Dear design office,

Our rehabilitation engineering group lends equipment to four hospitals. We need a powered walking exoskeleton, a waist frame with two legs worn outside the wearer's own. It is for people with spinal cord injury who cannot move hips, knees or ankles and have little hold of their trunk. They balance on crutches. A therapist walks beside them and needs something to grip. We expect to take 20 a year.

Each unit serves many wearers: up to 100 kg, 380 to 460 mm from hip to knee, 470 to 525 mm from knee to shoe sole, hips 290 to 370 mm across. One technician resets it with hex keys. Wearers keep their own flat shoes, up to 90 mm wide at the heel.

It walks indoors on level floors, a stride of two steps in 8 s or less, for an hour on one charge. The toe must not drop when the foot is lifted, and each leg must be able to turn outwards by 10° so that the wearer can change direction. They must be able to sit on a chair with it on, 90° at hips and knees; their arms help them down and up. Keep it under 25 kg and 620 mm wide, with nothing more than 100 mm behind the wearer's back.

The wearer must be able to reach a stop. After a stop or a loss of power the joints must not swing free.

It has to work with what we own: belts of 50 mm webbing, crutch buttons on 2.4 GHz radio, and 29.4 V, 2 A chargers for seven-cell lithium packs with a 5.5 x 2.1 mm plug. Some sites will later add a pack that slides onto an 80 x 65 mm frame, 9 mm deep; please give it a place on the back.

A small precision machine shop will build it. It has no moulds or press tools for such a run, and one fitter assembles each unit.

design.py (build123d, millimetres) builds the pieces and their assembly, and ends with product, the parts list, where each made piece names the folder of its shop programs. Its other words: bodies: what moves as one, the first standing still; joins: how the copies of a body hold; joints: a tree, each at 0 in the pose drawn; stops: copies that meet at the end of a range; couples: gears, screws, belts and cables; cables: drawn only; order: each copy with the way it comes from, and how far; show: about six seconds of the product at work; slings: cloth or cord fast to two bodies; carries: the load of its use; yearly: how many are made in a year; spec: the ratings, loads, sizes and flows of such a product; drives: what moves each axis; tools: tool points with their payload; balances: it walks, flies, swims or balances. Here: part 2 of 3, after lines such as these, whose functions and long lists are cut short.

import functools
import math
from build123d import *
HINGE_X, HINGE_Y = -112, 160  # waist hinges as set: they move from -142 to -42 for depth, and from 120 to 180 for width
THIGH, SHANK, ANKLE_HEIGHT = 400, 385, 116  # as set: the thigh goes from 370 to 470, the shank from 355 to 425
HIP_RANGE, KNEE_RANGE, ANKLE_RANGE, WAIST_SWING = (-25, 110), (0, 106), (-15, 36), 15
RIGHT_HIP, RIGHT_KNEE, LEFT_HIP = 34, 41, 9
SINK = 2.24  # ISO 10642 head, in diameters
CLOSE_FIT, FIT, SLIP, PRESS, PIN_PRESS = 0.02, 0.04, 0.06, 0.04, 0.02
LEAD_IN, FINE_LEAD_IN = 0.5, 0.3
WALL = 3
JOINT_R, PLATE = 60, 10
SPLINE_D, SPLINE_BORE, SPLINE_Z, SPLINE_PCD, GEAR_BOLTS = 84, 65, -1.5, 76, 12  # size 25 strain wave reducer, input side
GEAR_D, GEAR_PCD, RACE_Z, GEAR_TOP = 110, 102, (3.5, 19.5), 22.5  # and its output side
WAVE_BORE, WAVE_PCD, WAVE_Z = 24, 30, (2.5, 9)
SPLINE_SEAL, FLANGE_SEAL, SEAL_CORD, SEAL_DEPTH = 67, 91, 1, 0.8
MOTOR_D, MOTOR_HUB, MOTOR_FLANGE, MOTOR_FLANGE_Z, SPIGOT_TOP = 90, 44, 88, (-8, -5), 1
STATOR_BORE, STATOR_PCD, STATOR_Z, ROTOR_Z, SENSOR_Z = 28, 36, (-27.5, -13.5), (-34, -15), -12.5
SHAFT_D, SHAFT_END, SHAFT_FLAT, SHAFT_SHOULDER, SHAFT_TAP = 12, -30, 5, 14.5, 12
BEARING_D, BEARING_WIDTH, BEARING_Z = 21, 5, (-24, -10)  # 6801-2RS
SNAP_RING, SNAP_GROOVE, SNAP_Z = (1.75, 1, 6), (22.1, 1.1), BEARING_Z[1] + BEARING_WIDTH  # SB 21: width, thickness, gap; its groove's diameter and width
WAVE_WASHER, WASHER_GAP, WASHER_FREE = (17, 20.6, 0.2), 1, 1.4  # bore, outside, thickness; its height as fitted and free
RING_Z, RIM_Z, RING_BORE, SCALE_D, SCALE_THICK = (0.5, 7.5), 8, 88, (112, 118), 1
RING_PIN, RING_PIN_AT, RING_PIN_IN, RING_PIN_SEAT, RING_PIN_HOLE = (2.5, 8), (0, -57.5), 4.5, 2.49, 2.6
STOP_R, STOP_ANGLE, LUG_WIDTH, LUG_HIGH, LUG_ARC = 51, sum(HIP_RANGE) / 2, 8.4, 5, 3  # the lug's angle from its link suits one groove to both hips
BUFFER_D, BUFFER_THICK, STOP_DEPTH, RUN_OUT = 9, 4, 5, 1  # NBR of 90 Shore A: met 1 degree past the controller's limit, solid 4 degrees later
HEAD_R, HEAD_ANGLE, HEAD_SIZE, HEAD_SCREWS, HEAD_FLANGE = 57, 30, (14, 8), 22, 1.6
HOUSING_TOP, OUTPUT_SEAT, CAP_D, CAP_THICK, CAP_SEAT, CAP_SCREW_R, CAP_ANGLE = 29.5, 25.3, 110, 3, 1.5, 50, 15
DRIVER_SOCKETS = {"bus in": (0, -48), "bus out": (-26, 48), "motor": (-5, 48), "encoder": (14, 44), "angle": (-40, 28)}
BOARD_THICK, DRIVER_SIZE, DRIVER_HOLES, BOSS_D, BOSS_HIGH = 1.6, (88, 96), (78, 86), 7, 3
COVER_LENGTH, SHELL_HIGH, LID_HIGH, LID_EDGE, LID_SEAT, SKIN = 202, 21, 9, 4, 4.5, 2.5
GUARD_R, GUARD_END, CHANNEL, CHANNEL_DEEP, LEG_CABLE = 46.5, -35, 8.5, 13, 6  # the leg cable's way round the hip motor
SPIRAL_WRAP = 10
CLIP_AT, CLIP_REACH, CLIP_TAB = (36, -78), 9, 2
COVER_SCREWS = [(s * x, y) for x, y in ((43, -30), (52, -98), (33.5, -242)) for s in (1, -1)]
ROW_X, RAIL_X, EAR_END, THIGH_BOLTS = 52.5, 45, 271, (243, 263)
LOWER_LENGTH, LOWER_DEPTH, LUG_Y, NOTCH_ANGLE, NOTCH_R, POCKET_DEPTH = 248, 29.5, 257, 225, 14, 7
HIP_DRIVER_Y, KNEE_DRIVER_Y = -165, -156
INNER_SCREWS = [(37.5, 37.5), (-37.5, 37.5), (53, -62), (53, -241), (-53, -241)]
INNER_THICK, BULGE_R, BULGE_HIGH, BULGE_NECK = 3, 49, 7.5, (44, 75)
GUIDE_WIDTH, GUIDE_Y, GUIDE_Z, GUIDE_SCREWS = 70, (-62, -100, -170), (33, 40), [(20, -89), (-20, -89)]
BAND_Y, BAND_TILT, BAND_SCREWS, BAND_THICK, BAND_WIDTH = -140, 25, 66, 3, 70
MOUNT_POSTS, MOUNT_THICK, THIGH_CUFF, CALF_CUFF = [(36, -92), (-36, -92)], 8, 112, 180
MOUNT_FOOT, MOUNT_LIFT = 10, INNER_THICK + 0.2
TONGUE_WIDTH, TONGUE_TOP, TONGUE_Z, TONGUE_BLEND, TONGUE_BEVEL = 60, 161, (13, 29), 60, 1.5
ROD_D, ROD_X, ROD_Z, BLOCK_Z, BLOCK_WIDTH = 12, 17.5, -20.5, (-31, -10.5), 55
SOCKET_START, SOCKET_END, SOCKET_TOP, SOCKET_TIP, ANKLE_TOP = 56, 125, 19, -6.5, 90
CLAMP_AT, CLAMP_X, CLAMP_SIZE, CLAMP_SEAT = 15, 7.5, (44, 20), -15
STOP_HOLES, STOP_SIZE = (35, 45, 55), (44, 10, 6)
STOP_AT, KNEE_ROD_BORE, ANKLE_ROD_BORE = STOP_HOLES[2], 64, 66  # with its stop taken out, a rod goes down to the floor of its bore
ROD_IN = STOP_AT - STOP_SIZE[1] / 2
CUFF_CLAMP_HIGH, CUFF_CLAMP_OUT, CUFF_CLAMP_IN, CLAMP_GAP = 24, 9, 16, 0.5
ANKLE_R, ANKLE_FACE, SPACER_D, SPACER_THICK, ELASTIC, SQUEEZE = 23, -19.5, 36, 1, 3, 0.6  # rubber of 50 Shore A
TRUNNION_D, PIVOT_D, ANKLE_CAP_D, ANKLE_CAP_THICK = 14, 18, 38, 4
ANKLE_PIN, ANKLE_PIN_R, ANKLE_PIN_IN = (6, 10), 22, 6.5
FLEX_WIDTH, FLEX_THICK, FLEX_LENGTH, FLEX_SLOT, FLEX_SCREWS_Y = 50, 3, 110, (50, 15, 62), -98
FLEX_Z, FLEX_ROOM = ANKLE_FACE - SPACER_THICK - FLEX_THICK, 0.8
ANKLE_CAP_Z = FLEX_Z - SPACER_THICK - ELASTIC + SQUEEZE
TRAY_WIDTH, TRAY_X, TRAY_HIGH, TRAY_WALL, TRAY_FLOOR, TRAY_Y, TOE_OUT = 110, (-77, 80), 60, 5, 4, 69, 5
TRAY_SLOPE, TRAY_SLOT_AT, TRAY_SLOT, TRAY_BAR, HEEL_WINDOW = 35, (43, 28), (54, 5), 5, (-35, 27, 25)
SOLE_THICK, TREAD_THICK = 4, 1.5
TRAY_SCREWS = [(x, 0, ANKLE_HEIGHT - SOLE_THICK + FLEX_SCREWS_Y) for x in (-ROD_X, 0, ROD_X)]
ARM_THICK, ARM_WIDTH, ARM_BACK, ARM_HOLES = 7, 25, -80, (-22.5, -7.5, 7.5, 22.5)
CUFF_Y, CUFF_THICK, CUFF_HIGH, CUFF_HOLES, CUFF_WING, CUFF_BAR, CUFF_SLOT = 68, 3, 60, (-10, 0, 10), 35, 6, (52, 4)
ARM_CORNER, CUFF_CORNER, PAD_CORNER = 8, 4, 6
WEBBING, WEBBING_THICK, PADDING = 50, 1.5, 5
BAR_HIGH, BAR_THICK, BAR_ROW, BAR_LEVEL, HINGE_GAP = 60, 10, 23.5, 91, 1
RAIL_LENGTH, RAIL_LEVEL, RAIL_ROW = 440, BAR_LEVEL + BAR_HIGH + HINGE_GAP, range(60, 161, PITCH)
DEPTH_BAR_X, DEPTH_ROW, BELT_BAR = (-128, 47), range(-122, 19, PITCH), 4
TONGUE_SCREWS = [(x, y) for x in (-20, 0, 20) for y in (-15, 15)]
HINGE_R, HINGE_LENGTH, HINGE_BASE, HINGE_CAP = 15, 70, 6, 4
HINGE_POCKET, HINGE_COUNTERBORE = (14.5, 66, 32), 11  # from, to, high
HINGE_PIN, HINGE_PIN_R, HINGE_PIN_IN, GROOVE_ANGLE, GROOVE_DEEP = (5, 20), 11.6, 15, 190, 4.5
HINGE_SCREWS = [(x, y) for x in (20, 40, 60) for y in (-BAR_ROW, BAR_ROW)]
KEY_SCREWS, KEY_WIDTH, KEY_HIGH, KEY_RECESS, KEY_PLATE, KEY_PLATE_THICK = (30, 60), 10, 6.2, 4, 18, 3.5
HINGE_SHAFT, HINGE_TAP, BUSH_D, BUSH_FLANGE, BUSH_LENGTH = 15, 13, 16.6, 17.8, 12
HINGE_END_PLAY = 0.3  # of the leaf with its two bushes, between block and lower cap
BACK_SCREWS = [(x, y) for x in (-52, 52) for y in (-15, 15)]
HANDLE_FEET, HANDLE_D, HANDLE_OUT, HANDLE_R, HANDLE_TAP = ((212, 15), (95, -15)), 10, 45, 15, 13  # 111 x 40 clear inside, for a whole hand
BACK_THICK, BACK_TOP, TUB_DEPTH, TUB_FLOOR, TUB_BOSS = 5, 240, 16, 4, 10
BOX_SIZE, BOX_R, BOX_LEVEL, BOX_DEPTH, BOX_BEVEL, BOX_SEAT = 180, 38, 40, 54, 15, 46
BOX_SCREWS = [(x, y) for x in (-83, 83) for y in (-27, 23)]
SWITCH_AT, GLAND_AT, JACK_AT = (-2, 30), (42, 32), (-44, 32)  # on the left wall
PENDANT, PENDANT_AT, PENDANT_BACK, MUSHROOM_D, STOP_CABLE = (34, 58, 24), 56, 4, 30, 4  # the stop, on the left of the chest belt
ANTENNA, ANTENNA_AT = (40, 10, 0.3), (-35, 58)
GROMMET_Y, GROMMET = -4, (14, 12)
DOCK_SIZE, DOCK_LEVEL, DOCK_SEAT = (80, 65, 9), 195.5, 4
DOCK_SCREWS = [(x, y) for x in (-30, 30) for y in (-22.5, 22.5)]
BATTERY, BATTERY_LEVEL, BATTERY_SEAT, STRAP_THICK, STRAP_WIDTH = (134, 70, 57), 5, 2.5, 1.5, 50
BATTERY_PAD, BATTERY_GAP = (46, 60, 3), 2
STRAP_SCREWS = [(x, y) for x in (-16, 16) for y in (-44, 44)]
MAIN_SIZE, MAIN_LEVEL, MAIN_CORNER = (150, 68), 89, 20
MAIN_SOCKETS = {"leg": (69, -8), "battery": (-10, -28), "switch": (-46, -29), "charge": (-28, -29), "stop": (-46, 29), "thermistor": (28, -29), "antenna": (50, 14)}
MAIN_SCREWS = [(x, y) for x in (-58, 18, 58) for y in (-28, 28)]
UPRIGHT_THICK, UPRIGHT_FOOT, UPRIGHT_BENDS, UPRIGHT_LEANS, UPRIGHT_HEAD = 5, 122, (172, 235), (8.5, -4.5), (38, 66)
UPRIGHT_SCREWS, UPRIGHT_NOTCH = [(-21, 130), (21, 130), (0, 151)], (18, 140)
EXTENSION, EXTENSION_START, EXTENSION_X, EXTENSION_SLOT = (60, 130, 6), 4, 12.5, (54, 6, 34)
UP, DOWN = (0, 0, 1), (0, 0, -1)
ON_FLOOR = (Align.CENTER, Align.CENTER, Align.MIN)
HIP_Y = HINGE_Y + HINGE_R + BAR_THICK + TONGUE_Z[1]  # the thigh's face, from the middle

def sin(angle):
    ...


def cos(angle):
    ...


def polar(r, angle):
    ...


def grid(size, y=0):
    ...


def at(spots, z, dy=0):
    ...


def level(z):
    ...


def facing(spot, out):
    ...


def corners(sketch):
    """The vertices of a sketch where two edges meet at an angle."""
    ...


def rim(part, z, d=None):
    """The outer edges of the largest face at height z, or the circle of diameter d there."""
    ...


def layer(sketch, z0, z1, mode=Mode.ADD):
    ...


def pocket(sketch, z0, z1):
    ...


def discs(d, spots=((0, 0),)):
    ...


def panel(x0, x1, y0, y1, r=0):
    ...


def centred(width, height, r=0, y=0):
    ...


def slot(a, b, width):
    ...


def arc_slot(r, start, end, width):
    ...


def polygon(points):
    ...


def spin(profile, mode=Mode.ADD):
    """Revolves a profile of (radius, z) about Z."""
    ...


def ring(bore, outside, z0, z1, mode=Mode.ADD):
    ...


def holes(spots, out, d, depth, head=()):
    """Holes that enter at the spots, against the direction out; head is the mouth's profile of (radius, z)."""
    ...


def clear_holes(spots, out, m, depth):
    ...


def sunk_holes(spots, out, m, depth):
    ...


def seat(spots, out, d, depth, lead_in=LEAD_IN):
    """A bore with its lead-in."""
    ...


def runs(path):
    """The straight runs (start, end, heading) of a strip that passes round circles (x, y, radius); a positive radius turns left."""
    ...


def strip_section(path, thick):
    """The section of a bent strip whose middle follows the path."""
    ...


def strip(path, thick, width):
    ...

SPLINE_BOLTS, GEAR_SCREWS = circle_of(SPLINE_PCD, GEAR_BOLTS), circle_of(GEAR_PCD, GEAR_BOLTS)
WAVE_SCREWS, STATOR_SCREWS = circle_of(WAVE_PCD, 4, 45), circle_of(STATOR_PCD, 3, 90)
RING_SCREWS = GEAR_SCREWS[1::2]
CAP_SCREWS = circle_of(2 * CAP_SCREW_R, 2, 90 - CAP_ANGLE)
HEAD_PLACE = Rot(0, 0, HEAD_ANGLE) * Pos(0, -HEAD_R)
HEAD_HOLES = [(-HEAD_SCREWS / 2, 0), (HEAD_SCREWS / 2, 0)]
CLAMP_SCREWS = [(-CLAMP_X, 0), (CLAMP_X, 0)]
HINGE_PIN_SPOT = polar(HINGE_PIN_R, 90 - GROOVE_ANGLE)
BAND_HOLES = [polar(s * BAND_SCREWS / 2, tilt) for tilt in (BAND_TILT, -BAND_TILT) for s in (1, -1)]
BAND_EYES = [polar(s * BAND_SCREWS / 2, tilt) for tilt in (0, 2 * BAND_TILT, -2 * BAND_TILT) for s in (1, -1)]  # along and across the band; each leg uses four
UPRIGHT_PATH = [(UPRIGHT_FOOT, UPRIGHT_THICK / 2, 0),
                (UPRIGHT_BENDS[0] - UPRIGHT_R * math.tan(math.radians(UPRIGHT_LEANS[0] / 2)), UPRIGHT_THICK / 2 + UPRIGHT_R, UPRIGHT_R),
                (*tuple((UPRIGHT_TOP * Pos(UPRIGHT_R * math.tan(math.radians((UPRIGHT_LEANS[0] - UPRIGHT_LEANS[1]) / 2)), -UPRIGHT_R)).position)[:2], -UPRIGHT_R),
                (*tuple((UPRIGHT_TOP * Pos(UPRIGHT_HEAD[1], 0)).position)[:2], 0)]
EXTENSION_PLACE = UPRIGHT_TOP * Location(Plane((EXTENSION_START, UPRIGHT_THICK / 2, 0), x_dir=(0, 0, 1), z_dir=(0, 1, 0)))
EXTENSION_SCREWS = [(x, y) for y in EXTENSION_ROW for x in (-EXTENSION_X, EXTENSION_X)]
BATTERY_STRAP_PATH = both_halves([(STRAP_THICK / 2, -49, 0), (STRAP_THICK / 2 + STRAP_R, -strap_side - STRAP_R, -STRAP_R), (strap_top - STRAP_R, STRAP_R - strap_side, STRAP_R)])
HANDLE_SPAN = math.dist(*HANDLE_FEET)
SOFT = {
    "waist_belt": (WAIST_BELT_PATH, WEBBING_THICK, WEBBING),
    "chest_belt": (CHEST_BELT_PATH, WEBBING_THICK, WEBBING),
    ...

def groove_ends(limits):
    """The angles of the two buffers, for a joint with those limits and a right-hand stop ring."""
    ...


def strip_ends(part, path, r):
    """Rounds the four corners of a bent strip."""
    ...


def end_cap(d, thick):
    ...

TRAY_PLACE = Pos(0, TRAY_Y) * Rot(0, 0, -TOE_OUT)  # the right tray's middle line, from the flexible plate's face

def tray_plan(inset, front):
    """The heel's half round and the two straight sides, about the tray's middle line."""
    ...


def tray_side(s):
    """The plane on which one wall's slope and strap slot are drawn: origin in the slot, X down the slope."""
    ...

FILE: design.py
def make_heel_tray_right():
    """A half sole with a heel wall, turned out a little, and a pad for the flexible plate on its outer side."""
    edge, (window_end, window_z, window_high) = TRAY_SLOT[1] / 2 + TRAY_BAR, HEEL_WINDOW
    with BuildPart() as part:
        layer(tray_plan(0, TRAY_X[1]).moved(TRAY_PLACE), 26, TRAY_HIGH)
        with BuildSketch() as pad:
            add(tray_plan(0, TRAY_X[1]).moved(TRAY_PLACE))
            add(panel(-FLEX_WIDTH / 2 - 3, FLEX_WIDTH / 2, 0, TRAY_Y))
            fillet(corners(pad.sketch_local).filter_by_position(Axis.Y, 1, TRAY_Y).filter_by_position(Axis.X, -FLEX_WIDTH, FLEX_WIDTH), 7.2)
        extrude(amount=26)
        pocket(tray_plan(TRAY_WALL, TRAY_X[1] + 5).moved(TRAY_PLACE), TRAY_FLOOR, TRAY_HIGH)
        for s in (1, -1):
            with BuildSketch(tray_side(s)) as side:
                add(polygon([(-90, edge), (90, edge), (90, 60), (-90, 60)]))
                SlotOverall(*TRAY_SLOT)
            extrude(amount=TRAY_WALL + 3, both=True, mode=Mode.SUBTRACT)
        with BuildSketch(Plane.XZ):
            add(slot((window_end - window_high / 2, window_z), (2 * TRAY_X[0], window_z), window_high))
        extrude(amount=-2 * TRAY_WIDTH, mode=Mode.SUBTRACT)
        holes(TRAY_SCREWS, (0, -1, 0), 5, 13)
    return part.part


def make_heel_tray_left():
    return mirror(make_heel_tray_right(), Plane.XZ)


def sole_outline():
    with BuildSketch() as outline:
        add(tray_plan(3, 45))
        fillet(corners(outline.sketch_local), 6)
    return outline.sketch


def make_sole_pad():
    with BuildPart() as part:
        layer(sole_outline(), 0, SOLE_THICK)
    return part.part


def tread_outline():
    with BuildSketch() as outline:
        RectangleRounded(62, 76, 6)
        with GridLocations(9.5, 0, 6, 1):
            SlotOverall(64, 5, rotation=90, mode=Mode.SUBTRACT)
    return outline.sketch


def make_heel_tread():
    with BuildPart() as part:
        layer(tread_outline(), 0, TREAD_THICK)
    return part.part


# ================================================================ waist
def key_way(x0, x1):
    """Cuts the slot for a hinge's key through a bar, and the recess for its key plate into the face at Z = 0."""
    pocket(slot((x0, 0), (x1, 0), KEY_WIDTH), 0, BAR_THICK)
    pocket(slot((x0, 0), (x1, 0), KEY_PLATE), 0, KEY_RECESS)


def make_width_rail():
    with BuildPart() as part:
        layer(centred(RAIL_LENGTH, BAR_HIGH, 8), 0, BAR_THICK)
        pocket(slot((-34, 0), (34, 0), 22), 0, BAR_THICK)
        for s in (1, -1):
            key_way(s * RAIL_ROW[0], s * RAIL_ROW[-1])
            sunk_holes([(s * x, y, BAR_THICK) for x, y in HANDLE_FEET], UP, 5, BAR_THICK)
        holes([(s * x, y, BAR_THICK) for s in (1, -1) for x in RAIL_ROW for y in (-BAR_ROW, BAR_ROW)] + at(BACK_SCREWS, BAR_THICK), UP, 5, BAR_THICK)
    return part.part


def make_depth_bar():
    """Its front end is the eye of the waist belt."""
    back, front = DEPTH_BAR_X
    with BuildPart() as part:
        layer(panel(back, front, -BAR_HIGH / 2, BAR_HIGH / 2, 4), 0, BAR_THICK)
        key_way(DEPTH_ROW[1], DEPTH_ROW[-1])
        pocket(panel(front - BELT_BAR - 11, front - BELT_BAR, -26, 26, 2.2), 0, BAR_THICK)
        holes([(x, y, 0) for x in DEPTH_ROW for y in (-BAR_ROW, BAR_ROW)], DOWN, 5, BAR_THICK)
        holes(at(TONGUE_SCREWS, 0), DOWN, 6, BAR_THICK)
    return part.part


def hinge_half():
    """A barrel about Y with a tapering flange, a key on its back, a pocket and six counterbores.
    Each half's pin runs in the other's groove; both ends have hole and groove, so that it serves left and right."""
    floor, (x, z) = HINGE_BASE - HINGE_R, HINGE_PIN_SPOT
    groove = arc_slot(HINGE_PIN_R, GROOVE_ANGLE, GROOVE_ANGLE + WAIST_SWING, HINGE_PIN[0] + 0.1).moved(Rot(90, 0, 0))
    start, end, heading = runs([(HINGE_LENGTH, floor + 1, 0), (0, 0, HINGE_R)])[0]
    with BuildSketch() as section:
        Circle(HINGE_R)
        add(polygon([(0, -HINGE_R), (HINGE_LENGTH, -HINGE_R), (start.X, start.Y), (end.X, end.Y), (0, 0)]))
    extrude(section.sketch.moved(Rot(90, 0, 0)), amount=BAR_HIGH / 2, both=True)
    pocket(panel(*HINGE_POCKET[:2], -HINGE_POCKET[2] / 2, HINGE_POCKET[2] / 2, 4.2), floor, HINGE_R)
    pocket(discs(HINGE_COUNTERBORE, HINGE_SCREWS), floor, HINGE_R)
    layer(slot((KEY_SCREWS[0], 0), (KEY_SCREWS[1], 0), KEY_WIDTH - 0.2), -HINGE_R - KEY_HIGH, -HINGE_R)
    clear_holes(at(HINGE_SCREWS, floor), UP, 5, HINGE_BASE)
    holes([(along, 0, floor) for along in KEY_SCREWS], UP, 5, HINGE_BASE + KEY_HIGH)
    for s in (1, -1):
        holes([(x, s * BAR_HIGH / 2, z)], (0, s, 0), HINGE_PIN[0] - PIN_PRESS, HINGE_PIN_IN)
        extrude(groove.moved(Pos(0, s * BAR_HIGH / 2, 0)), amount=GROOVE_DEEP, dir=(0, -s, 0), mode=Mode.SUBTRACT)


def make_hinge_block():
    with BuildPart() as part:
        hinge_half()
        for s in (1, -1):
            seat([(0, s * BAR_HIGH / 2, 0)], (0, s, 0), HINGE_SHAFT, BAR_HIGH / 2, FINE_LEAD_IN)
    return part.part


def make_hinge_leaf():
    with BuildPart() as part:
        hinge_half()
        for s in (1, -1):
            seat([(0, s * BAR_HIGH / 2, 0)], (0, s, 0), BUSH_D, BAR_HIGH / 2, FINE_LEAD_IN)
    return part.part


def make_hinge_shaft():
    """Tight all through the block, which is warmed for it, and free in the leaf's bushes.
    It passes one hip's torque to the other side in bending: 95 MPa at rated torque, 275 at peak."""
    tight, free, step = (HINGE_SHAFT + PRESS) / 2, (HINGE_SHAFT - SLIP) / 2, BAR_HIGH + 2 * HINGE_GAP
    top = 2 * (BAR_HIGH + HINGE_GAP)
    with BuildPart() as part:
        spin([(0, 0), (free - LEAD_IN, 0), (free, LEAD_IN), (free, step), (tight, step + LEAD_IN), (tight, top - LEAD_IN), (tight - LEAD_IN, top), (0, top)])
        holes([(0, 0, 0)], DOWN, 5, HINGE_TAP)
        holes([(0, 0, top)], UP, 5, HINGE_TAP)
    return part.part


def make_hinge_bush():
    """Flanged bush."""
    r, flange = (BUSH_D + PRESS) / 2, HINGE_GAP - HINGE_END_PLAY / 2
    with BuildPart() as part:
        spin([(0, flange), (BUSH_FLANGE / 2, flange), (BUSH_FLANGE / 2, 0), (r, 0), (r, 1 - BUSH_LENGTH), (r - 0.2, -BUSH_LENGTH), (0, -BUSH_LENGTH)])
        seat([(0, 0, flange)], UP, HINGE_SHAFT, flange + BUSH_LENGTH, FINE_LEAD_IN)
    return part.part


def make_hinge_cap():
    with BuildPart() as part:
        end_cap(2 * HINGE_R - 1, HINGE_CAP)
    return part.part


def make_key_plate():
    """Seats on the key and slides in the recess: it keeps a hinge on its bar while the six screws are out for setting."""
    with BuildPart() as part:
        layer(slot((KEY_SCREWS[0], 0), (KEY_SCREWS[1], 0), KEY_PLATE - 0.6), 0, KEY_PLATE_THICK)
        sunk_holes([(x, 0, 0) for x in KEY_SCREWS], DOWN, 5, KEY_PLATE_THICK)
    return part.part


def make_handle():
    with BuildPart() as part:
        with BuildLine(Plane.XZ) as path:
            FilletPolyline((0, 0), (0, HANDLE_OUT), (HANDLE_SPAN, HANDLE_OUT), (HANDLE_SPAN, 0), radius=HANDLE_R)
        with BuildSketch():
            Circle(HANDLE_D / 2)
        sweep(path=path.wire())
        holes([(0, 0, 0), (HANDLE_SPAN, 0, 0)], DOWN, 5, HANDLE_TAP)
    return part.part


def make_back_plate():
    """Hangs from the rail; its lower part is the tub of the control box. Z = 0 faces the wearer."""
    half, bottom = BOX_SIZE / 2, BOX_LEVEL - BOX_SIZE / 2
    with BuildPart() as part:
        with BuildSketch(level(-BACK_THICK)) as outline:
            add(polygon([(half, bottom), (half, 118), (52, BACK_TOP), (-52, BACK_TOP), (-half, 118), (-half, bottom)]))
            fillet(corners(outline.sketch_local).filter_by_position(Axis.Y, bottom, RAIL_LEVEL), BOX_R)
            fillet(corners(outline.sketch_local), 22)
            add(centred(70, 14, 4.2, RAIL_LEVEL - 3), mode=Mode.SUBTRACT)
        extrude(amount=BACK_THICK)
        layer(centred(BOX_SIZE, BOX_SIZE, BOX_R, BOX_LEVEL), -TUB_DEPTH, -BACK_THICK)
        with BuildSketch(level(-TUB_DEPTH)) as room:
            add(centred(BOX_SIZE - 2 * WALL, BOX_SIZE - 2 * WALL, BOX_R - WALL, BOX_LEVEL))
            for x, y in BOX_SCREWS:
                add(slot((x, y + BOX_LEVEL), (2 * x, y + BOX_LEVEL), 8), mode=Mode.SUBTRACT)
            fillet(corners(room.sketch_local), 3.2)
        extrude(amount=TUB_DEPTH - TUB_FLOOR, mode=Mode.SUBTRACT)
        posts = [(-x, y + MAIN_LEVEL) for x, y in MAIN_SCREWS] + [(x, y + BATTERY_LEVEL) for x, y in STRAP_SCREWS]
        layer(discs(BOSS_D, posts), -TUB_BOSS, -TUB_FLOOR)
        pocket(centred(BATTERY[0] + 1, BATTERY[1] + 1, 8.5, BATTERY_LEVEL), -TUB_FLOOR, -BATTERY_SEAT)
        for s in (1, -1):  # the leg cables leave by notches instead of closed slots, so that their plugs needn't pass
            pocket(panel(s * (half - WALL), s * half, GROMMET_Y - GROMMET[0] / 2, GROMMET_Y + GROMMET[0] / 2), -TUB_DEPTH, -TUB_FLOOR)
        holes(at(posts, -TUB_BOSS), DOWN, 3, TUB_BOSS)
        holes(at(BOX_SCREWS, -TUB_DEPTH, BOX_LEVEL), DOWN, 3, 11)
        holes(at(DOCK_SCREWS, 0, DOCK_LEVEL), UP, 3, BACK_THICK)
        clear_holes(at(BACK_SCREWS, 0, RAIL_LEVEL), UP, 5, BACK_THICK)
    return part.part


def make_mounting_frame():
    """The slide for an outside battery, which this unit doesn't wear."""
    width, height, thick = DOCK_SIZE
    with BuildPart() as part:
        layer(centred(width, height, 9), -thick, 0)
        chamfer(rim(part, -thick), 1)
        pocket(centred(width - 10, height - 10, 5), -thick, -DOCK_SEAT)
        pocket(centred(width - 30, height - 28, 5), -thick, 0)
        clear_holes(at(DOCK_SCREWS, 0), UP, 3, DOCK_SEAT)
    return part.part


def make_control_box():
    """Its back lies at Z = 0, its open side at the top."""
    half = BOX_SIZE / 2
    with BuildPart(mode=Mode.PRIVATE) as room:
        layer(centred(BOX_SIZE - 2 * SKIN, BOX_SIZE - 2 * SKIN, BOX_R - SKIN), SKIN, BOX_DEPTH)
        chamfer(rim(room, SKIN), BOX_BEVEL - 1.4)
        for x, y in BOX_SCREWS:
            pocket(slot((x, y), (2 * x, y), 11), 0, BOX_DEPTH)
    with BuildPart() as part:
        layer(centred(BOX_SIZE, BOX_SIZE, BOX_R), 0, BOX_DEPTH)
        chamfer(rim(part, 0), BOX_BEVEL)
        add(room.part, mode=Mode.SUBTRACT)
        holes(at(BOX_SCREWS, 0), DOWN, SINK * 3, BOX_SEAT)
        sunk_holes(at(BOX_SCREWS, BOX_SEAT), DOWN, 3, BOX_DEPTH - BOX_SEAT)
        with BuildSketch(Plane.YZ.offset(half)):
            with Locations(SWITCH_AT):
                Rectangle(19.2, 12.9)
            with Locations(GLAND_AT):
                Circle(6.1)
            with Locations(JACK_AT):
                Circle(4.1)
        extrude(amount=-SKIN, mode=Mode.SUBTRACT)
    return part.part


def make_battery_strap():
    with BuildPart() as part:
        strip(BATTERY_STRAP_PATH, STRAP_THICK, STRAP_WIDTH)
        clear_holes([(STRAP_THICK, y, x) for x, y in STRAP_SCREWS], (1, 0, 0), 3, STRAP_THICK)
    return part.part


def make_battery_pad():
    """The strap squeezes it by a third, which takes up the pack's scatter."""
    with BuildPart() as part:
        layer(centred(*BATTERY_PAD[:2], 4), 0, BATTERY_PAD[2])
    return part.part


def make_main_board():
    with BuildPart() as part:
        with BuildSketch() as outline:
            Rectangle(*MAIN_SIZE)
            fillet(outline.vertices().group_by(Axis.Y)[-1], MAIN_CORNER)
            fillet(corners(outline.sketch_local), 3)
        extrude(amount=BOARD_THICK)
        holes(at(MAIN_SCREWS, BOARD_THICK), UP, 3.2, BOARD_THICK)
    return part.part


def back_pad_outline():
    return centred(BOX_SIZE - 8, 166, BOX_R - 4)


def make_back_pad():
    with BuildPart() as part:
        layer(back_pad_outline(), 0, 10)
    return part.part


def lumbar_pad_outline():
    with BuildSketch() as outline:
        add(polygon([(64, RAIL_LEVEL + 32), (49, BACK_TOP - 2), (-49, BACK_TOP - 2), (-64, RAIL_LEVEL + 32)]))
        fillet(outline.vertices(), 14)
    return outline.sketch


def make_lumbar_pad():
    with BuildPart() as part:
        layer(lumbar_pad_outline(), 0, 20)
    return part.part


def upright_outline(along=lambda x: x):
    """Seen from the side; along turns heights into lengths of the blank."""
    foot, head = TONGUE_WIDTH / 2, UPRIGHT_HEAD[0] / 2
    half = [(UPRIGHT_FOOT, foot), (UPRIGHT_BENDS[0] - 4, foot), (UPRIGHT_BENDS[1] + 5, head), (UPRIGHT_PATH[-1][0], head)]
    with BuildSketch() as outline:
        add(polygon([(along(x), y) for x, y in half] + [(along(x), -y) for x, y in reversed(half)]))
        add(slot((0, 0), (along(UPRIGHT_NOTCH[1]) - UPRIGHT_NOTCH[0] / 2, 0), UPRIGHT_NOTCH[0]), mode=Mode.SUBTRACT)
        fillet(corners(outline.sketch_local).group_by(Axis.X)[-1], 4)
    return outline.sketch


def make_upright():
    """A cranked strip; X runs up it, and Y = 0 lies on the hip's tongue."""
    with BuildPart() as part:
        strip(UPRIGHT_PATH, UPRIGHT_THICK, TONGUE_WIDTH)
        with BuildSketch(Plane.XZ):
            add(upright_outline())
        extrude(amount=TONGUE_WIDTH, both=True, mode=Mode.INTERSECT)
        sunk_holes([(y, UPRIGHT_THICK, x) for x, y in UPRIGHT_SCREWS], (0, 1, 0), 5, UPRIGHT_THICK)
        sunk_holes([(EXTENSION_PLACE * Pos(x, y, -UPRIGHT_THICK)).position for x, y in EXTENSION_SCREWS[:6]], -Plane(EXTENSION_PLACE).z_dir, 4, UPRIGHT_THICK)
    return part.part


def make_upright_extension():
    (width, height, thick), (length, eye, spread) = EXTENSION, EXTENSION_SLOT
    with BuildPart() as part:
        layer(panel(-width / 2, width / 2, 0, height, 5), 0, thick)
        for x, y in grid((width - 2 * BELT_BAR - eye, 2 * spread), height / 2):
            pocket(slot((x, y - (length - eye) / 2), (x, y + (length - eye) / 2), eye), 0, thick)
        pocket(slot((0, 11), (0, height - 11), 14), 0, 2)
        holes(at(EXTENSION_SCREWS, 0), DOWN, 4, thick)
    return part.part


# ================================================================ webbing and padding
# The folded ends of belts and straps close with hook and loop, which isn't drawn
def soft_strip(name):
    with BuildPart() as part:
        strip(*SOFT[name])
        if name.endswith("pad"):
            strip_ends(part, SOFT[name][0], PAD_CORNER)
    return part.part


def make_waist_belt():
    return soft_strip("waist_belt")


def make_chest_belt():
    return soft_strip("chest_belt")


def make_back_belt():
    return soft_strip("back_belt")


def make_thigh_strap():
    return soft_strip("thigh_strap")


def make_calf_strap():
    return soft_strip("calf_strap")


def make_foot_strap():
    return soft_strip("foot_strap")


def make_waist_pad():
    return soft_strip("waist_pad")


def make_chest_pad():
    return soft_strip("chest_pad")


def make_back_belt_pad():
    return soft_strip("back_belt_pad")


def make_thigh_pad():
    return soft_strip("thigh_pad")


def make_calf_pad():
    return soft_strip("calf_pad")


def make_cuff_pad():
    return soft_strip("cuff_pad")


def make_thigh_band():
    """Padded webbing round the upper thigh; its ends overlap with hook and loop."""
    with BuildPart() as part:
        strip(*SOFT["thigh_band"])
        clear_holes([(x, 0, z) for x, z in BAND_EYES], (0, -1, 0), 4, BAND_THICK)
    return part.part


# ================================================================ bought pieces
def hex_socket(across, top, depth):
    with BuildSketch(level(top)) as sketch:
        RegularPolygon(across / 2, 6, major_radius=False)
    extrude(sketch.sketch, amount=-depth, mode=Mode.SUBTRACT)


def shank_profile(m, length):
    tip = min(0.12 * m, 0.6)
    return [(m / 2, tip - length), (m / 2 - tip, -length), (0, -length)]


def make_cap_screw(m, length):
    r = {2: 3.8, 3: 5.5, 4: 7, 5: 8.5, 6: 10}[m] / 2  # ISO 4762
    with BuildPart() as part:
        spin([(0, m), (0.9 * r, m), (r, 0.9 * m), (r, 0), (m / 2, 0), *shank_profile(m, length)])
        hex_socket({2: 1.5, 3: 2.5, 4: 3, 5: 4, 6: 5}[m], m, 0.55 * m)
    return part.part


def make_sunk_screw(m, length):
    r = SINK * m / 2
    with BuildPart() as part:
        spin([(0, 0), (r, 0), (m / 2, m / 2 - r), *shank_profile(m, length)])
        hex_socket({3: 2, 4: 2.5, 5: 3}[m], 0, 0.42 * m)
    return part.part


def make_button_screw(m, length):
    r, high = 0.95 * m, 0.55 * m  # ISO 7380
    with BuildPart() as part:
        spin([(0, high), (0.4 * r, high), (0.72 * r, 0.7 * high), (0.9 * r, 0.4 * high), (r, 0.15 * high), (r, 0), (m / 2, 0), *shank_profile(m, length)])
        hex_socket({3: 2, 4: 2.5, 5: 3}[m], high, 0.35 * m)
    return part.part


def make_dowel(d, length):
    with BuildPart() as part:
        Cylinder(d / 2, length, align=ON_FLOOR)
        chamfer(part.edges().filter_by(GeomType.CIRCLE), d / 10)
    return part.part


def make_tube(bore, outside, z0, z1):
    with BuildPart() as part:
        ring(bore, outside, z0, z1)
    return part.part


def make_bearing_ring(outer):
    inside, outside, middle = 14.9 / 2, 15.4 / 2, BEARING_WIDTH / 2
    with BuildPart() as part:
        if outer:
            spin([(BEARING_D / 2, 0), (BEARING_D / 2, BEARING_WIDTH), (outside, BEARING_WIDTH), (outside, middle + 1), (outside - 1, middle), (outside, middle - 1), (outside, 0)])
        else:
            spin([(SHAFT_D / 2, 0), (SHAFT_D / 2, BEARING_WIDTH), (inside, BEARING_WIDTH), (inside, middle + 0.8), (inside - 0.8, middle), (inside, middle - 0.8), (inside, 0)])
    return part.part


def make_snap_ring():
    """As it sits in its groove. It has no lugs, so that the rotor shaft's shoulder passes."""
    (width, thick, gap), outside = SNAP_RING, SNAP_GROOVE[0]
    with BuildPart() as part:
        ring(outside - 2 * width, outside, 0, thick)
        pocket(panel(-gap / 2, gap / 2, 0, outside), 0, thick)
    return part.part


def make_wave_washer():
    """At its free height."""
    bore, outside, thick = WAVE_WASHER
    rise, r = (WASHER_FREE - thick) / 2, 3
    with BuildPart() as part:
        ring(bore, outside, -WASHER_FREE, WASHER_FREE)
        with BuildSketch(Plane.XZ):
            crests = [(k * (bore + outside) / 8, (-1) ** k * (rise - r), (-1) ** (k + 1) * r) for k in range(-2, 3)]
            add(strip_section([(-outside * 0.7, -rise, 0), *crests, (outside * 0.7, -rise, 0)], thick))
        extrude(amount=outside, both=True, mode=Mode.INTERSECT)
    return part.part


def make_o_ring(bore):
    with BuildPart() as part:
        Torus((bore + SEAL_CORD) / 2, SEAL_CORD / 2)
    return part.part


def make_circular_spline():
    """The rigid ring, in one with the inner race of the crossed roller bearing."""
    r, middle = (SPLINE_D - FIT) / 2, sum(RACE_Z) / 2
    with BuildPart() as part:
        spin([(SPLINE_BORE / 2, SPLINE_Z), (r - FINE_LEAD_IN, SPLINE_Z), (r, SPLINE_Z + FINE_LEAD_IN), (r, RACE_Z[0]), (43, RACE_Z[0]), (43, middle - 3), (46, middle), (43, middle + 3),
              (43, RACE_Z[1] - 0.5), (35, RACE_Z[1] - 0.5), (35, 10), (31.6, 10), (31.6, 1.5), (SPLINE_BORE / 2, 1.5)])
        ring(SPLINE_SEAL - 0.2, SPLINE_SEAL + 2.6, SPLINE_Z, SPLINE_Z + SEAL_DEPTH, Mode.SUBTRACT)
        holes(at(SPLINE_BOLTS, SPLINE_Z), DOWN, 4, 8)
    return part.part


def make_outer_race():
    r, middle = (GEAR_D - FIT) / 2, sum(RACE_Z) / 2
    with BuildPart() as part:
        spin([(43.05, RACE_Z[0]), (r - LEAD_IN, RACE_Z[0]), (r, RACE_Z[0] + LEAD_IN), (r, RACE_Z[1]), (43.05, RACE_Z[1]), (43.05, middle + 3.02), (46.07, middle), (43.05, middle - 3.02)])
        holes(at(GEAR_SCREWS, RACE_Z[1]), UP, 4, RACE_Z[1] - RACE_Z[0])
    return part.part


def make_flexspline():
    r = (GEAR_D - FIT) / 2
    with BuildPart() as part:
        spin([(31, 2), (31.55, 2), (31.55, 20.5), (44, 20.5), (44, RACE_Z[1]), (r, RACE_Z[1]), (r, GEAR_TOP - LEAD_IN), (r - LEAD_IN, GEAR_TOP), (44, GEAR_TOP), (44, 21), (31, 21)])
        ring(FLANGE_SEAL - 0.2, FLANGE_SEAL + 2.6, GEAR_TOP - SEAL_DEPTH, GEAR_TOP, Mode.SUBTRACT)
        clear_holes(at(GEAR_SCREWS, GEAR_TOP), UP, 4, GEAR_TOP - RACE_Z[1])
    return part.part


def make_wave_generator():
    with BuildPart() as part:
        ring(WAVE_BORE, 61.9, *WAVE_Z)
        for z in WAVE_Z:
            ring(49, 58, z - 1, z + 1, Mode.SUBTRACT)
        clear_holes(at(WAVE_SCREWS, WAVE_Z[1]), UP, 3, WAVE_Z[1] - WAVE_Z[0])
    return part.part


def make_motor_stator():
    with BuildPart() as part:
        ring(STATOR_BORE, MOTOR_HUB, *STATOR_Z)
        ring(MOTOR_HUB, 80, STATOR_Z[0], STATOR_Z[1] - 3)
        with BuildSketch(level(STATOR_Z[0] - 2.5)):
            with PolarLocations(31.5, 18):
                Rectangle(13, 8)
        extrude(amount=16)
        clear_holes(at(STATOR_SCREWS, STATOR_Z[1]), UP, 3, STATOR_Z[1] - STATOR_Z[0])
    return part.part


def make_motor_rotor():
    """The bell with its magnets; its hub has a flat for the shaft."""
    back, lip = ROTOR_Z
    with BuildPart() as part:
        spin([(0, back), (MOTOR_D / 2 - 1, back), (MOTOR_D / 2, back + 1), (MOTOR_D / 2, lip), (40.5, lip), (40.5, back + 2.5), (10, back + 2.5),
              (10, BEARING_Z[0] - 1), (SHAFT_SHOULDER / 2, BEARING_Z[0] - 1), (SHAFT_SHOULDER / 2, BEARING_Z[0]), (0, BEARING_Z[0])])
        with BuildSketch(level(SHAFT_END - 0.5)):
            Circle(SHAFT_D / 2 + 0.01)
            add(panel(-SHAFT_D, SHAFT_D, SHAFT_FLAT + 0.02, SHAFT_D), mode=Mode.SUBTRACT)
        extrude(amount=-SHAFT_END, mode=Mode.SUBTRACT)
        holes([(0, 0, BEARING_Z[0])], UP, SHAFT_D + 0.02, 1)
        ring(26, 28, back, back + 0.5, Mode.SUBTRACT)
        sunk_holes([(0, 0, back)], DOWN, 4, 4)
    return part.part


def make_motor_encoder():
    """The sensor board under the stator, with a tab for the keyed sockets of phases and signals."""
    with BuildPart() as part:
        ring(STATOR_BORE + 0.2, MOTOR_D, STATOR_Z[1], SENSOR_Z)
        layer(panel(-12, 12, -63, -40), STATOR_Z[1], SENSOR_Z)
        layer(panel(-11, -1, -61, -50), STATOR_Z[1] - 9, STATOR_Z[1])
        layer(panel(1, 11, -61, -52), STATOR_Z[1] - 6, STATOR_Z[1])
        clear_holes(at(STATOR_SCREWS, SENSOR_Z), UP, 3, 1)
    return part.part


def make_angle_sensor():
    with BuildPart() as part:
        layer(centred(*HEAD_SIZE, 3), -PLATE, -0.1)
        layer(centred(HEAD_SCREWS + 5, HEAD_SIZE[1], 2), -PLATE - HEAD_FLANGE, -PLATE)
        layer(centred(10, 5), -PLATE - HEAD_FLANGE - 4, -PLATE - HEAD_FLANGE)
        clear_holes(at(HEAD_HOLES, -PLATE), UP, 2, HEAD_FLANGE)
    return part.part


def make_battery():
    with BuildPart() as part:
        layer(centred(*BATTERY[:2], 9), 0, BATTERY[2])
        fillet(rim(part, BATTERY[2]), 3)
    return part.part


def make_grommet():
    with BuildPart() as part:
        layer(panel(-GROMMET[0] / 2, GROMMET[0] / 2, 0, GROMMET[1]), -WALL, 0)
        for z in (0, -WALL - 1.5):
            layer(centred(GROMMET[0] + 3, GROMMET[1] - 0.6, 1, GROMMET[1] / 2), z, z + 1.5)
        holes([(0, GROMMET[1] / 2, 1.5)], UP, LEG_CABLE, WALL + 3)
    return part.part


def make_cable_clip():
    """Its origin lies under the screw; the cable runs along Y."""
    r = LEG_CABLE / 2 + 1
    with BuildPart() as part:
        with BuildSketch(Plane.XZ):
            add(panel(-4.5, CLIP_REACH, 0, CLIP_TAB))
            with Locations((CLIP_REACH, r)):
                Circle(r)
                Circle(LEG_CABLE / 2, mode=Mode.SUBTRACT)
        extrude(amount=4.5, both=True)
        clear_holes([(0, 0, CLIP_TAB)], UP, 3, CLIP_TAB)
    return part.part


def make_rocker_switch():
    with BuildPart() as part:
        layer(centred(19, 12.7), -11, 0)
        layer(centred(7.8, 4.8), -17.1, -11)
        layer(centred(21, 15), 0, 2)
        with BuildSketch(Plane.XZ):
            add(polygon([(-8.3, 2), (8.3, 2), (8.3, 5.1), (-8.3, 2.6)]))
        extrude(amount=5, both=True)
    return part.part


def make_stop_pendant():
    """The stop button's case. Z = 0 is the middle of the belt, which its clip grips; its lead leaves downward."""
    (width, height, depth), jaw = PENDANT, WEBBING_THICK / 2 - 0.15
    with BuildPart() as part:
        layer(centred(width, height, 6), PENDANT_BACK, PENDANT_BACK + depth)
        fillet(rim(part, PENDANT_BACK + depth), 3)
        layer(centred(14, height - 2), -jaw - 2, PENDANT_BACK)
        pocket(panel(-width, width, -height, WEBBING / 2 + 0.5), -jaw, jaw)
        with BuildSketch(Plane.XZ.offset(height / 2)):
            with Locations((0, PENDANT_BACK + depth / 2)):
                Circle(STOP_CABLE + 0.5)
        extrude(amount=8)
    return part.part


def make_stop_button():
    r = MUSHROOM_D / 2
    with BuildPart() as part:
        spin([(0, 16), (r - 7, 15.5), (r - 2, 14), (r, 12), (r, 8), (8, 6), (8, 0), (0, 0)])
    return part.part


def make_cable_gland():
    with BuildPart() as part:
        with BuildSketch():
            RegularPolygon(7.5, 6, major_radius=False)
        extrude(amount=3.5)
        spin([(0, -8), (6, -8), (6, 5.5), (8.4, 5.5), (8.4, 16), (8, 17), (6, 22), (0, 22)])
        holes([(0, 0, 22)], UP, STOP_CABLE, 30)
    return part.part


def make_antenna():
    with BuildPart() as part:
        layer(centred(*ANTENNA[:2], 1), 0, ANTENNA[2])
    return part.part


def make_charge_jack():
    with BuildPart() as part:
        spin([(2.8, 2), (5, 2), (5, 0), (4, 0), (4, -8), (3.25, -8), (3.25, -13), (0, -13), (0, -7), (2.8, -7)])
    return part.part


def make_panel_nut(d, across, thick):
    with BuildPart() as part:
        with BuildSketch():
            RegularPolygon(across / 2, 6, major_radius=False)
            Circle(d / 2, mode=Mode.SUBTRACT)
        extrude(amount=thick)
    return part.part


# ================================================================ where everything sits, in the order of assembly
HIP_HEIGHT = THIGH * cos(RIGHT_HIP) + SHANK * cos(RIGHT_KNEE - RIGHT_HIP) + ANKLE_HEIGHT
SIDES = {"right": 1, "left": -1}
FLIP, HALF_TURN = Rot(0, 180, 0), Rot(0, 0, 180)

BACK = Location(Plane((HINGE_X - HINGE_R - BAR_THICK, 0, HIP_HEIGHT), x_dir=(0, 1, 0), z_dir=(1, 0, 0)))
BOX = BACK * Pos(0, BOX_LEVEL, -TUB_DEPTH - BOX_DEPTH)
MAIN = BACK * Pos(0, MAIN_LEVEL, -TUB_BOSS) * FLIP
SCREW_KINDS = {"Cap": "ISO4762", "Sunk": "ISO10642", "Button": "ISO7380", "Black cap": "ISO4762", "Black button": "ISO7380"}

places, bodies, joins, order, screw_list, cables = {}, {"pelvis": []}, [], [], {}, []


def on_floor(hip, lift=0):
    """Hip, knee and ankle angles that keep the sole level, lift above the floor."""
    shank = math.degrees(math.acos((HIP_HEIGHT - ANKLE_HEIGHT - lift - THIGH * cos(hip)) / SHANK))
    return hip, hip + shank, shank


POSE = {"right": on_floor(RIGHT_HIP), "left": on_floor(LEFT_HIP)}


def frames(side):
    """The frames of one leg at hip, thigh, shank and foot: Y up the link, Z outward."""
    s, (hip, knee, ankle) = SIDES[side], POSE[side]
    leg = Location(Plane((0, -s * HIP_Y, HIP_HEIGHT), x_dir=(s, 0, 0), z_dir=(0, -s, 0)))
    thigh = leg * Rot(0, 0, s * hip)
    shank = thigh * Pos(0, -THIGH) * Rot(0, 0, -s * knee)
    return leg, thigh, shank, shank * Pos(0, -SHANK) * Rot(0, 0, s * ankle)


def point(frame, spot=(0, 0, 0)):
    return [round(v, 3) for v in (frame * Pos(spot)).position]


def direction(frame, way):
    return [round(v, 6) for v in ((frame * Pos(way)).position - frame.position).normalized()]


def copies(piece, body, *spots):
    known = places.setdefault(piece, [])
    names = [f"{piece}-{len(known) + k + 1}" for k in range(len(spots))]
    known.extend(spots)
    bodies.setdefault(body, []).extend(names)
    return names


def step(steps, names, frame, way=UP, travel=60):
    steps.append({"put": names, "from": direction(frame, way), "travel": travel} if steps else {"put": names})


def put(steps, piece, body, *spots, way=UP, travel=60):
    """Adds copies of a piece, which come in along way, in the piece's own coordinates."""
    names = copies(piece, body, *spots)
    step(steps, names, spots[0], way, travel)
    return names[0] if len(names) == 1 else names


def put_group(steps, name, group, frame, way, travel=100):
    order.append({"group": name, "steps": group})
    step(steps, ["@" + name], frame, way, travel)


def thread_on(steps, piece, body, spot):
    names = copies(piece, body, spot)
    steps.append({"put": names, "in_place": "threaded"})
    return names[0]


def screws(steps, kind, m, length, body, frame, spots, out, room=8):
    name = f"{kind} screw M{m}x{length}"
    screw_list[name] = (kind, m, length)
    return put(steps, name, body, *[frame * facing(spot, out) for spot in spots], travel=length + room)


def join(kind, first, *others):
    joins.extend([first, other, kind] for other in others)


def cable(d, *stations, finish="black rubber"):
    cables.append({"d": d, "finish": finish, "through": [[body, point(frame, spot), direction(frame, way)] for body, frame, spot, way in stations]})


def fit_drive(steps, name, carrier, thigh, frame, link, output, hand, driver_y):
    """Builds one drive onto a thigh piece; gives the copies that the joint's description names. hand: that of its stop ring."""
    rotor, limits = f"{name} rotor", HIP_RANGE if name.endswith("hip") else KNEE_RANGE
    buffers = [frame * Pos(SIDES[hand] * x, y, -STOP_DEPTH) for x, y in (polar(STOP_R, angle) for angle in groove_ends(limits))]
    join("glue", carrier, *put(steps, "Stop buffer", thigh, *buffers, travel=15))
    spindle = []
    plate = put(spindle, "Motor plate", thigh, frame)
    for z, way in ((BEARING_Z[1], UP), (BEARING_Z[0], DOWN)):
        rings = copies("Bearing outer ring", thigh, frame * Pos(0, 0, z)) + copies("Bearing inner ring", rotor, frame * Pos(0, 0, z))
        step(spindle, rings, frame, way, 40)
        if way == UP:
            join("press", rings[0], plate)
            put(spindle, "Snap ring", thigh, frame * Pos(0, 0, SNAP_Z + SNAP_GROOVE[1] - SNAP_RING[1]), travel=20)
            shaft = put(spindle, "Rotor shaft", rotor, frame)
            put(spindle, "Bearing spacer", rotor, frame, way=DOWN)
            put(spindle, "Wave washer", thigh, frame * Pos(0, 0, BEARING_Z[0] + BEARING_WIDTH + WASHER_GAP / 2), way=DOWN)
        join("press", rings[1], shaft)  # a k5 seat, drawn at its nominal size; the rotor's screw clamps both inner rings
    reducer = []
    parts = copies("Circular spline", thigh, frame) + copies("Outer race", link, output) + copies("Flexspline", link, output) + copies("Wave generator", rotor, frame)
    step(reducer, parts, frame)
    band = put(reducer, f"Stop ring {hand}", link, output, way=DOWN)
    screws(reducer, "Sunk", 4, 10, link, output, at(RING_SCREWS, RING_Z[0]), DOWN)
    join("press", put(reducer, "Ring pin", link, output * Pos(*RING_PIN_AT, RING_Z[1] - RING_PIN_IN)), band)
    join("glue", put(reducer, "Angle scale", link, output, way=DOWN), band)
    put(reducer, "Spline O-ring", thigh, frame * Pos(0, 0, SPLINE_Z + SEAL_DEPTH / 2), way=DOWN)
    put_group(steps, f"{name} reducer", reducer, frame, UP)
    put_group(steps, f"{name} spindle", spindle, frame, DOWN)
    screws(steps, "Black cap", 4, 12, thigh, frame, at(SPLINE_BOLTS, MOTOR_FLANGE_Z[0]), DOWN)
    screws(steps, "Cap", 3, 10, rotor, frame, at(WAVE_SCREWS, WAVE_Z[1]), UP)
    head = frame * (HEAD_PLACE if not carrier.startswith("Lower thigh right") else Rot(0, 0, -2 * HEAD_ANGLE) * HEAD_PLACE)
    put(steps, "Angle sensor", thigh, head, way=DOWN)
    screws(steps, "Cap", 2, 6, thigh, head, at(HEAD_HOLES, -PLATE - HEAD_FLANGE), DOWN)
    put(steps, "Motor encoder", thigh, frame, way=DOWN)
    stator = put(steps, "Motor stator", thigh, frame, way=DOWN)
    screws(steps, "Cap", 3, 20, thigh, frame, at(STATOR_SCREWS, STATOR_Z[0]), DOWN)
    bell = []
    magnets = put(bell, "Motor rotor", rotor, frame)
    join("glue", put(bell, "Code ring", rotor, frame), magnets)
    put_group(steps, f"{name} bell", bell, frame, DOWN)
    screws(steps, "Sunk", 4, 12, rotor, frame, [(0, 0, ROTOR_Z[0])], DOWN)
    board = frame * Pos(0, driver_y, -PLATE - BOSS_HIGH) * FLIP
    put(steps, "Driver board", thigh, board)
    screws(steps, "Button", 3, 6, thigh, board, at(grid(DRIVER_HOLES), BOARD_THICK), UP)
    put(steps, "Flange O-ring", link, output * Pos(0, 0, GEAR_TOP - SEAL_DEPTH / 2))
    put(steps, name.split()[1].capitalize() + " housing", link, output, travel=100)
    screws(steps, "Black cap", 4, 12, link, output, at(GEAR_SCREWS, OUTPUT_SEAT), UP)
    put(steps, "Joint cap", link, output * Pos(0, 0, HOUSING_TOP))
    if name == "right knee":
        tab = output * Pos(*CAP_SCREWS[0], HOUSING_TOP + CAP_THICK) * Rot(0, 0, -CAP_ANGLE)
        put(steps, "Cap tab", link, tab)
        screws(steps, "Button", 3, 10, link, tab, [(0, 0, 1)], UP)
    screws(steps, "Button", 3, 8, link, output, at(CAP_SCREWS[name == "right knee":], HOUSING_TOP + CAP_SEAT), UP)
    top, down = BOARD_THICK + 3, (0, -1, 0)
    cable(5, (thigh, frame, (-6, -61, -19), down), (thigh, board, (*DRIVER_SOCKETS["motor"], top), down))
    cable(3, (thigh, frame, (6, -61, -17), down), (thigh, frame, (0, -82, -25), (-1, -2, 0)), (thigh, board, (*DRIVER_SOCKETS["encoder"], top + 3), down), finish="grey rubber")
    cable(3, (thigh, head, (0, -2.5, -14), down), (thigh, board, (-22, 52, top + 8), down), (thigh, board, (*DRIVER_SOCKETS["angle"], top), (-1, -1, -0.5)), finish="grey rubber")
    return {"motor": [stator, magnets], "gear": [parts[3], parts[2]], "board": board, "frame": frame}


def fit_cuff(steps, body, frame, holes_used):
    cuff = []
    put(cuff, "Cuff arm", body, frame)
    plate = put(cuff, "Cuff plate", body, frame, way=(1, 0, 0))
    screws(cuff, "Sunk", 3, 8, body, frame, [(ARM_BACK + CUFF_THICK, CUFF_Y + y, 0) for y in CUFF_HOLES], (1, 0, 0))
    join("glue", put(cuff, "Cuff pad", body, frame, way=(1, 0, 0), travel=130), plate)
    put_group(steps, f"{body} cuff", cuff, frame, (0, 1, 0))
    screws(steps, "Sunk", 5, 14, body, frame, [(x, ARM_THICK, 0) for x in holes_used], (0, 1, 0))
    return body, frame, plate


def fit_rod_ends(steps, body, frame, end):
    put(steps, "Rod stop", body, frame * Pos(0, end - STOP_AT, ROD_Z), way=DOWN)
    screws(steps, "Cap", 4, 12, body, frame, [(0, end - STOP_AT, ROD_Z - STOP_SIZE[2])], DOWN)


def clamp_rods(steps, body, frame, end):
    put(steps, "Rod clamp", body, frame * Pos(0, end - CLAMP_AT, ROD_Z), way=DOWN)
    screws(steps, "Cap", 5, 14, body, frame, at(CLAMP_SCREWS, CLAMP_SEAT, end - CLAMP_AT), UP)


def build_shank(side):
    """Ankle, tray, rods and cuff clamp, ready to go into the knee's socket."""
    s, (_, _, shank, foot) = SIDES[side], frames(side)
    body, sole, block, steps = f"{side} shank", f"{side} foot", shank * Pos(0, -SHANK), []
    holder = put(steps, "Ankle block", body, block)
    pin = put(steps, "Ankle pin", body, block * Pos(0, ANKLE_PIN_R, ANKLE_FACE + ANKLE_PIN_IN - ANKLE_PIN[1]), way=DOWN)
    join("press", pin, holder)
    join("press", put(steps, "Ankle bush", body, block, way=DOWN), holder)
    spacer = put(steps, "Friction spacer", body, block * Pos(0, 0, ANKLE_FACE - SPACER_THICK), way=DOWN)
    plate = put(steps, "Flexible plate", sole, foot * Pos(0, 0, FLEX_Z) if s > 0 else foot * Pos(0, 0, FLEX_Z + FLEX_THICK) * FLIP, way=(0, 0, -s))
    put(steps, "Friction spacer", body, block * Pos(0, 0, FLEX_Z - SPACER_THICK), way=DOWN)
    put(steps, "Elastic washer", body, block * Pos(0, 0, ANKLE_CAP_Z - SQUEEZE / 2), way=DOWN)
    put(steps, "Ankle cap", body, block * Pos(0, 0, ANKLE_CAP_Z) * FLIP)
    screws(steps, "Sunk", 5, 20, body, block, [(0, 0, ANKLE_CAP_Z - ANKLE_CAP_THICK)], DOWN)
    fit_rod_ends(steps, body, block, ANKLE_TOP)
    put(steps, "Shank rod", body, *[block * Pos(x, ANKLE_TOP - ROD_IN, ROD_Z) * Rot(-90, 0, 0) for x in (-ROD_X, ROD_X)])
    clamp_rods(steps, body, block, ANKLE_TOP)
    clamp = shank * Pos(0, -CALF_CUFF, ROD_Z)
    put(steps, "Cuff clamp inner", body, clamp * FLIP)
    put(steps, "Cuff clamp outer", body, clamp)
    screws(steps, "Sunk", 5, 16, body, clamp, at(CLAMP_SCREWS, CUFF_CLAMP_OUT), UP)
    tray_frame = foot * Location(Plane((0, SOLE_THICK - ANKLE_HEIGHT, FLEX_Z), x_dir=(s, 0, 0), z_dir=(0, 1, 0)))
    middle, shoe = tray_frame * Pos(0, s * TRAY_Y) * Rot(0, 0, -s * TOE_OUT), []
    tray = put(shoe, f"Heel tray {side}", sole, tray_frame)
    join("glue", tray, put(shoe, "Sole pad", sole, middle * Pos(0, 0, -SOLE_THICK), way=DOWN), put(shoe, "Heel tread", sole, middle * Pos(-15, 0, TRAY_FLOOR), travel=70))
    put_group(steps, f"{side} tray", shoe, foot, DOWN)
    screws(steps, "Button", 5, 12, sole, foot, [(x, FLEX_SCREWS_Y, FLEX_Z + FLEX_THICK) for x, _, _ in TRAY_SCREWS], UP)
    instep = middle * Pos(TRAY_SLOT_AT[0], 0, TRAY_SLOT_AT[1]) * Rot(0, TRAY_SLOPE - 90, 0) * Pos((TRAY_SLOT[1] + TRAY_BAR) / 2, 0)
    return steps, {"friction": [spacer, plate], "ankle stop": [pin, plate], "tray": tray, "middle": middle, "instep": instep}


def build_leg(side):
    s, (leg, thigh, shank, _) = SIDES[side], frames(side)
    waist, body, lower = f"{side} side", f"{side} thigh", f"{side} shank"
    hip, knee, socket = thigh * FLIP, thigh * Pos(0, -THIGH) * HALF_TURN, shank * HALF_TURN
    across = Location(Plane((0, 0, 0), x_dir=(s, 0, 0), z_dir=(0, s, 0)))  # for cuffs: X forward, Y towards the wearer
    steps, tub = [], []
    hip_drive = fit_drive(steps, f"{side} hip", put(steps, "Upper thigh", body, hip), body, hip, waist, leg * FLIP, side, HIP_DRIVER_Y)
    knee_drive = fit_drive(tub, f"{side} knee", put(tub, f"Lower thigh {side}", body, knee), body, knee, lower, socket, "left" if s > 0 else "right", KNEE_DRIVER_Y)
    put(tub, f"Inner cover {side}", body, knee * Pos(0, 0, -LOWER_DEPTH), way=DOWN)
    screws(tub, "Black button", 3, 10, body, knee, [(-s * x, y, -LOWER_DEPTH - INNER_THICK) for x, y in INNER_SCREWS], DOWN)
    mount = knee * Pos(0, 0, -LOWER_DEPTH - MOUNT_LIFT)
    put(tub, "Cuff mount", body, mount, way=DOWN)
    screws(tub, "Sunk", 5, 20, body, mount, at(MOUNT_POSTS, -MOUNT_THICK), DOWN)
    put_group(steps, f"{side} lower thigh", tub, thigh, DOWN)
    screws(steps, "Cap", 5, 16, body, hip, [(k * ROW_X, -y, 4 - PLATE) for k in (1, -1) for y in THIGH_BOLTS], DOWN)
    screws(steps, "Cap", 5, 20, body, knee, [(k * ROW_X, -LUG_Y, -PLATE) for k in (1, -1)], DOWN)
    band_frame = hip * Location(Plane((0, BAND_Y, GUIDE_Z[1]), x_dir=(-s * cos(BAND_TILT), -sin(BAND_TILT), 0), z_dir=(-sin(BAND_TILT), s * cos(BAND_TILT), 0)))
    put(steps, "Cable guide", body, hip)
    screws(steps, "Cap", 4, 16, body, hip, at(GUIDE_SCREWS, 7), UP)
    clip = hip * Pos(-s * CLIP_AT[0], CLIP_AT[1], -PLATE) * (FLIP if s > 0 else FLIP * HALF_TURN)
    put(steps, "Cable clip", body, clip)
    screws(steps, "Button", 3, 8, body, clip, [(0, 0, CLIP_TAB)], UP)
    put(steps, "Thigh shell", body, thigh * Pos(0, 0, PLATE))
    put(steps, "Thigh cover", body, thigh * Pos(0, 0, PLATE + SHELL_HIGH))
    screws(steps, "Black cap", 3, 30, body, thigh, at(COVER_SCREWS, PLATE + SHELL_HIGH + LID_SEAT), UP)
    fit_rod_ends(steps, lower, socket, SOCKET_END)
    shank_steps, found = build_shank(side)
    put_group(steps, f"{side} lower leg", shank_steps, shank, (0, -1, 0))
    clamp_rods(steps, lower, socket, SOCKET_END)
    cuffs = [fit_cuff(steps, body, thigh * Pos(0, THIGH_CUFF - THIGH, -LOWER_DEPTH - MOUNT_LIFT - MOUNT_THICK) * across, ARM_HOLES),
             fit_cuff(steps, lower, shank * Pos(0, -CALF_CUFF, ROD_Z - CUFF_CLAMP_IN) * across, ARM_HOLES[1:3])]
    for limb, (wearer, frame, plate) in zip(("Thigh", "Calf"), cuffs):
        strap = thread_on(steps, f"{limb} strap", wearer, frame)
        join("tie", strap, plate)  # folded through the slots and closed with hook and loop
        join("sew", strap, thread_on(steps, f"{limb} pad", wearer, frame))
    join("tie", thread_on(steps, "Foot strap", f"{side} foot", found["instep"]), found["tray"])  # hook and loop as well
    put(steps, "Thigh band", body, band_frame, way=(0, 1, 0))
    band_spots = at(BAND_HOLES, GUIDE_Z[1] + BAND_THICK, BAND_Y)
    put(steps, "Band washer", body, *[hip * Pos(spot) for spot in band_spots], travel=15)
    screws(steps, "Button", 4, 10, body, hip * Pos(0, 0, 1), band_spots, UP)
    top, down, up = BOARD_THICK + 3, (0, -1, 0), (0, 1, 0)
    lane = JOINT_R - WALL - CHANNEL / 2
    # The leg cable's free loop is long enough for the hip's full extension with the pelvis at its widest and deepest
    wrapped = [("pelvis", BACK, (-s * 98, GROMMET_Y - 1, -9), (-s, -0.2, 0.2)), ("pelvis", BACK, (-s * 190, -42, 32), (-s, 0, 0.1)),
               ("pelvis", BACK, (-s * 238, 8, 24), (-0.1 * s, 1, 0)), (waist, leg, (-s * 72, 60, 25), (s, 0.1, 0))]
    cable(SPIRAL_WRAP, *wrapped, finish="black plastic")
    cable(LEG_CABLE, ("pelvis", MAIN, (s * MAIN_SOCKETS["leg"][0], MAIN_SOCKETS["leg"][1], 9), (s, -1, 0.3)), ("pelvis", BACK, (-s * 72.5, 45, -22), down),
          ("pelvis", BACK, (-s * 72.5, 14, -11), down), ("pelvis", BACK, (-s * 88.5, GROMMET_Y, -10), (-s, 0, 0)), *wrapped,
          (body, hip, (0, 59, -25), (-s, -0.65, 0)), (body, hip, (-s * lane * cos(50), lane * sin(50), -25), (-s * sin(50), -cos(50), 0)), (body, hip, (-s * lane, 0, -23), down),
          (body, hip, (-s * lane, GUARD_END, -22), down), *[(body, clip, (CLIP_REACH, s * y, LEG_CABLE / 2 + 1), (0, -s, 0)) for y in (5, -5)],
          (body, hip, (-s * 44, -100, -16), down), (body, hip, (-s * 49, -128, -20), down), (body, hip, (-s * 49, -205, -20), down), (body, hip, (-s * 21, -233, -18), (s, 0, 0)),
          (body, hip_drive["board"], (*DRIVER_SOCKETS["bus in"], top), up))
    # The knee cable makes a loop over the hip driver: the slack for the longest thigh
    loop = [(body, hip, (x, y, -31), way) for x, y, way in ((-3, -94, (-1, 0, 0)), (-27, -120, down), (1, -148, (1, 0, 0)), (30, -120, up))]
    cable(LEG_CABLE, (body, hip_drive["board"], (*DRIVER_SOCKETS["bus out"], top), up), *loop, (body, hip, (8, -82, -14), (-0.4, 0.7, 0.6)), (body, hip, (2, -76, 2), (-0.1, -0.1, 1)),
          (body, hip, (0, -96, 22), down), (body, hip, (22, -122, 22), down), (body, knee, (0, -LOWER_LENGTH, -23), up), (body, knee_drive["board"], (*DRIVER_SOCKETS["bus in"], top), up))
    return steps, {**found, "hip": hip_drive, "knee": knee_drive}
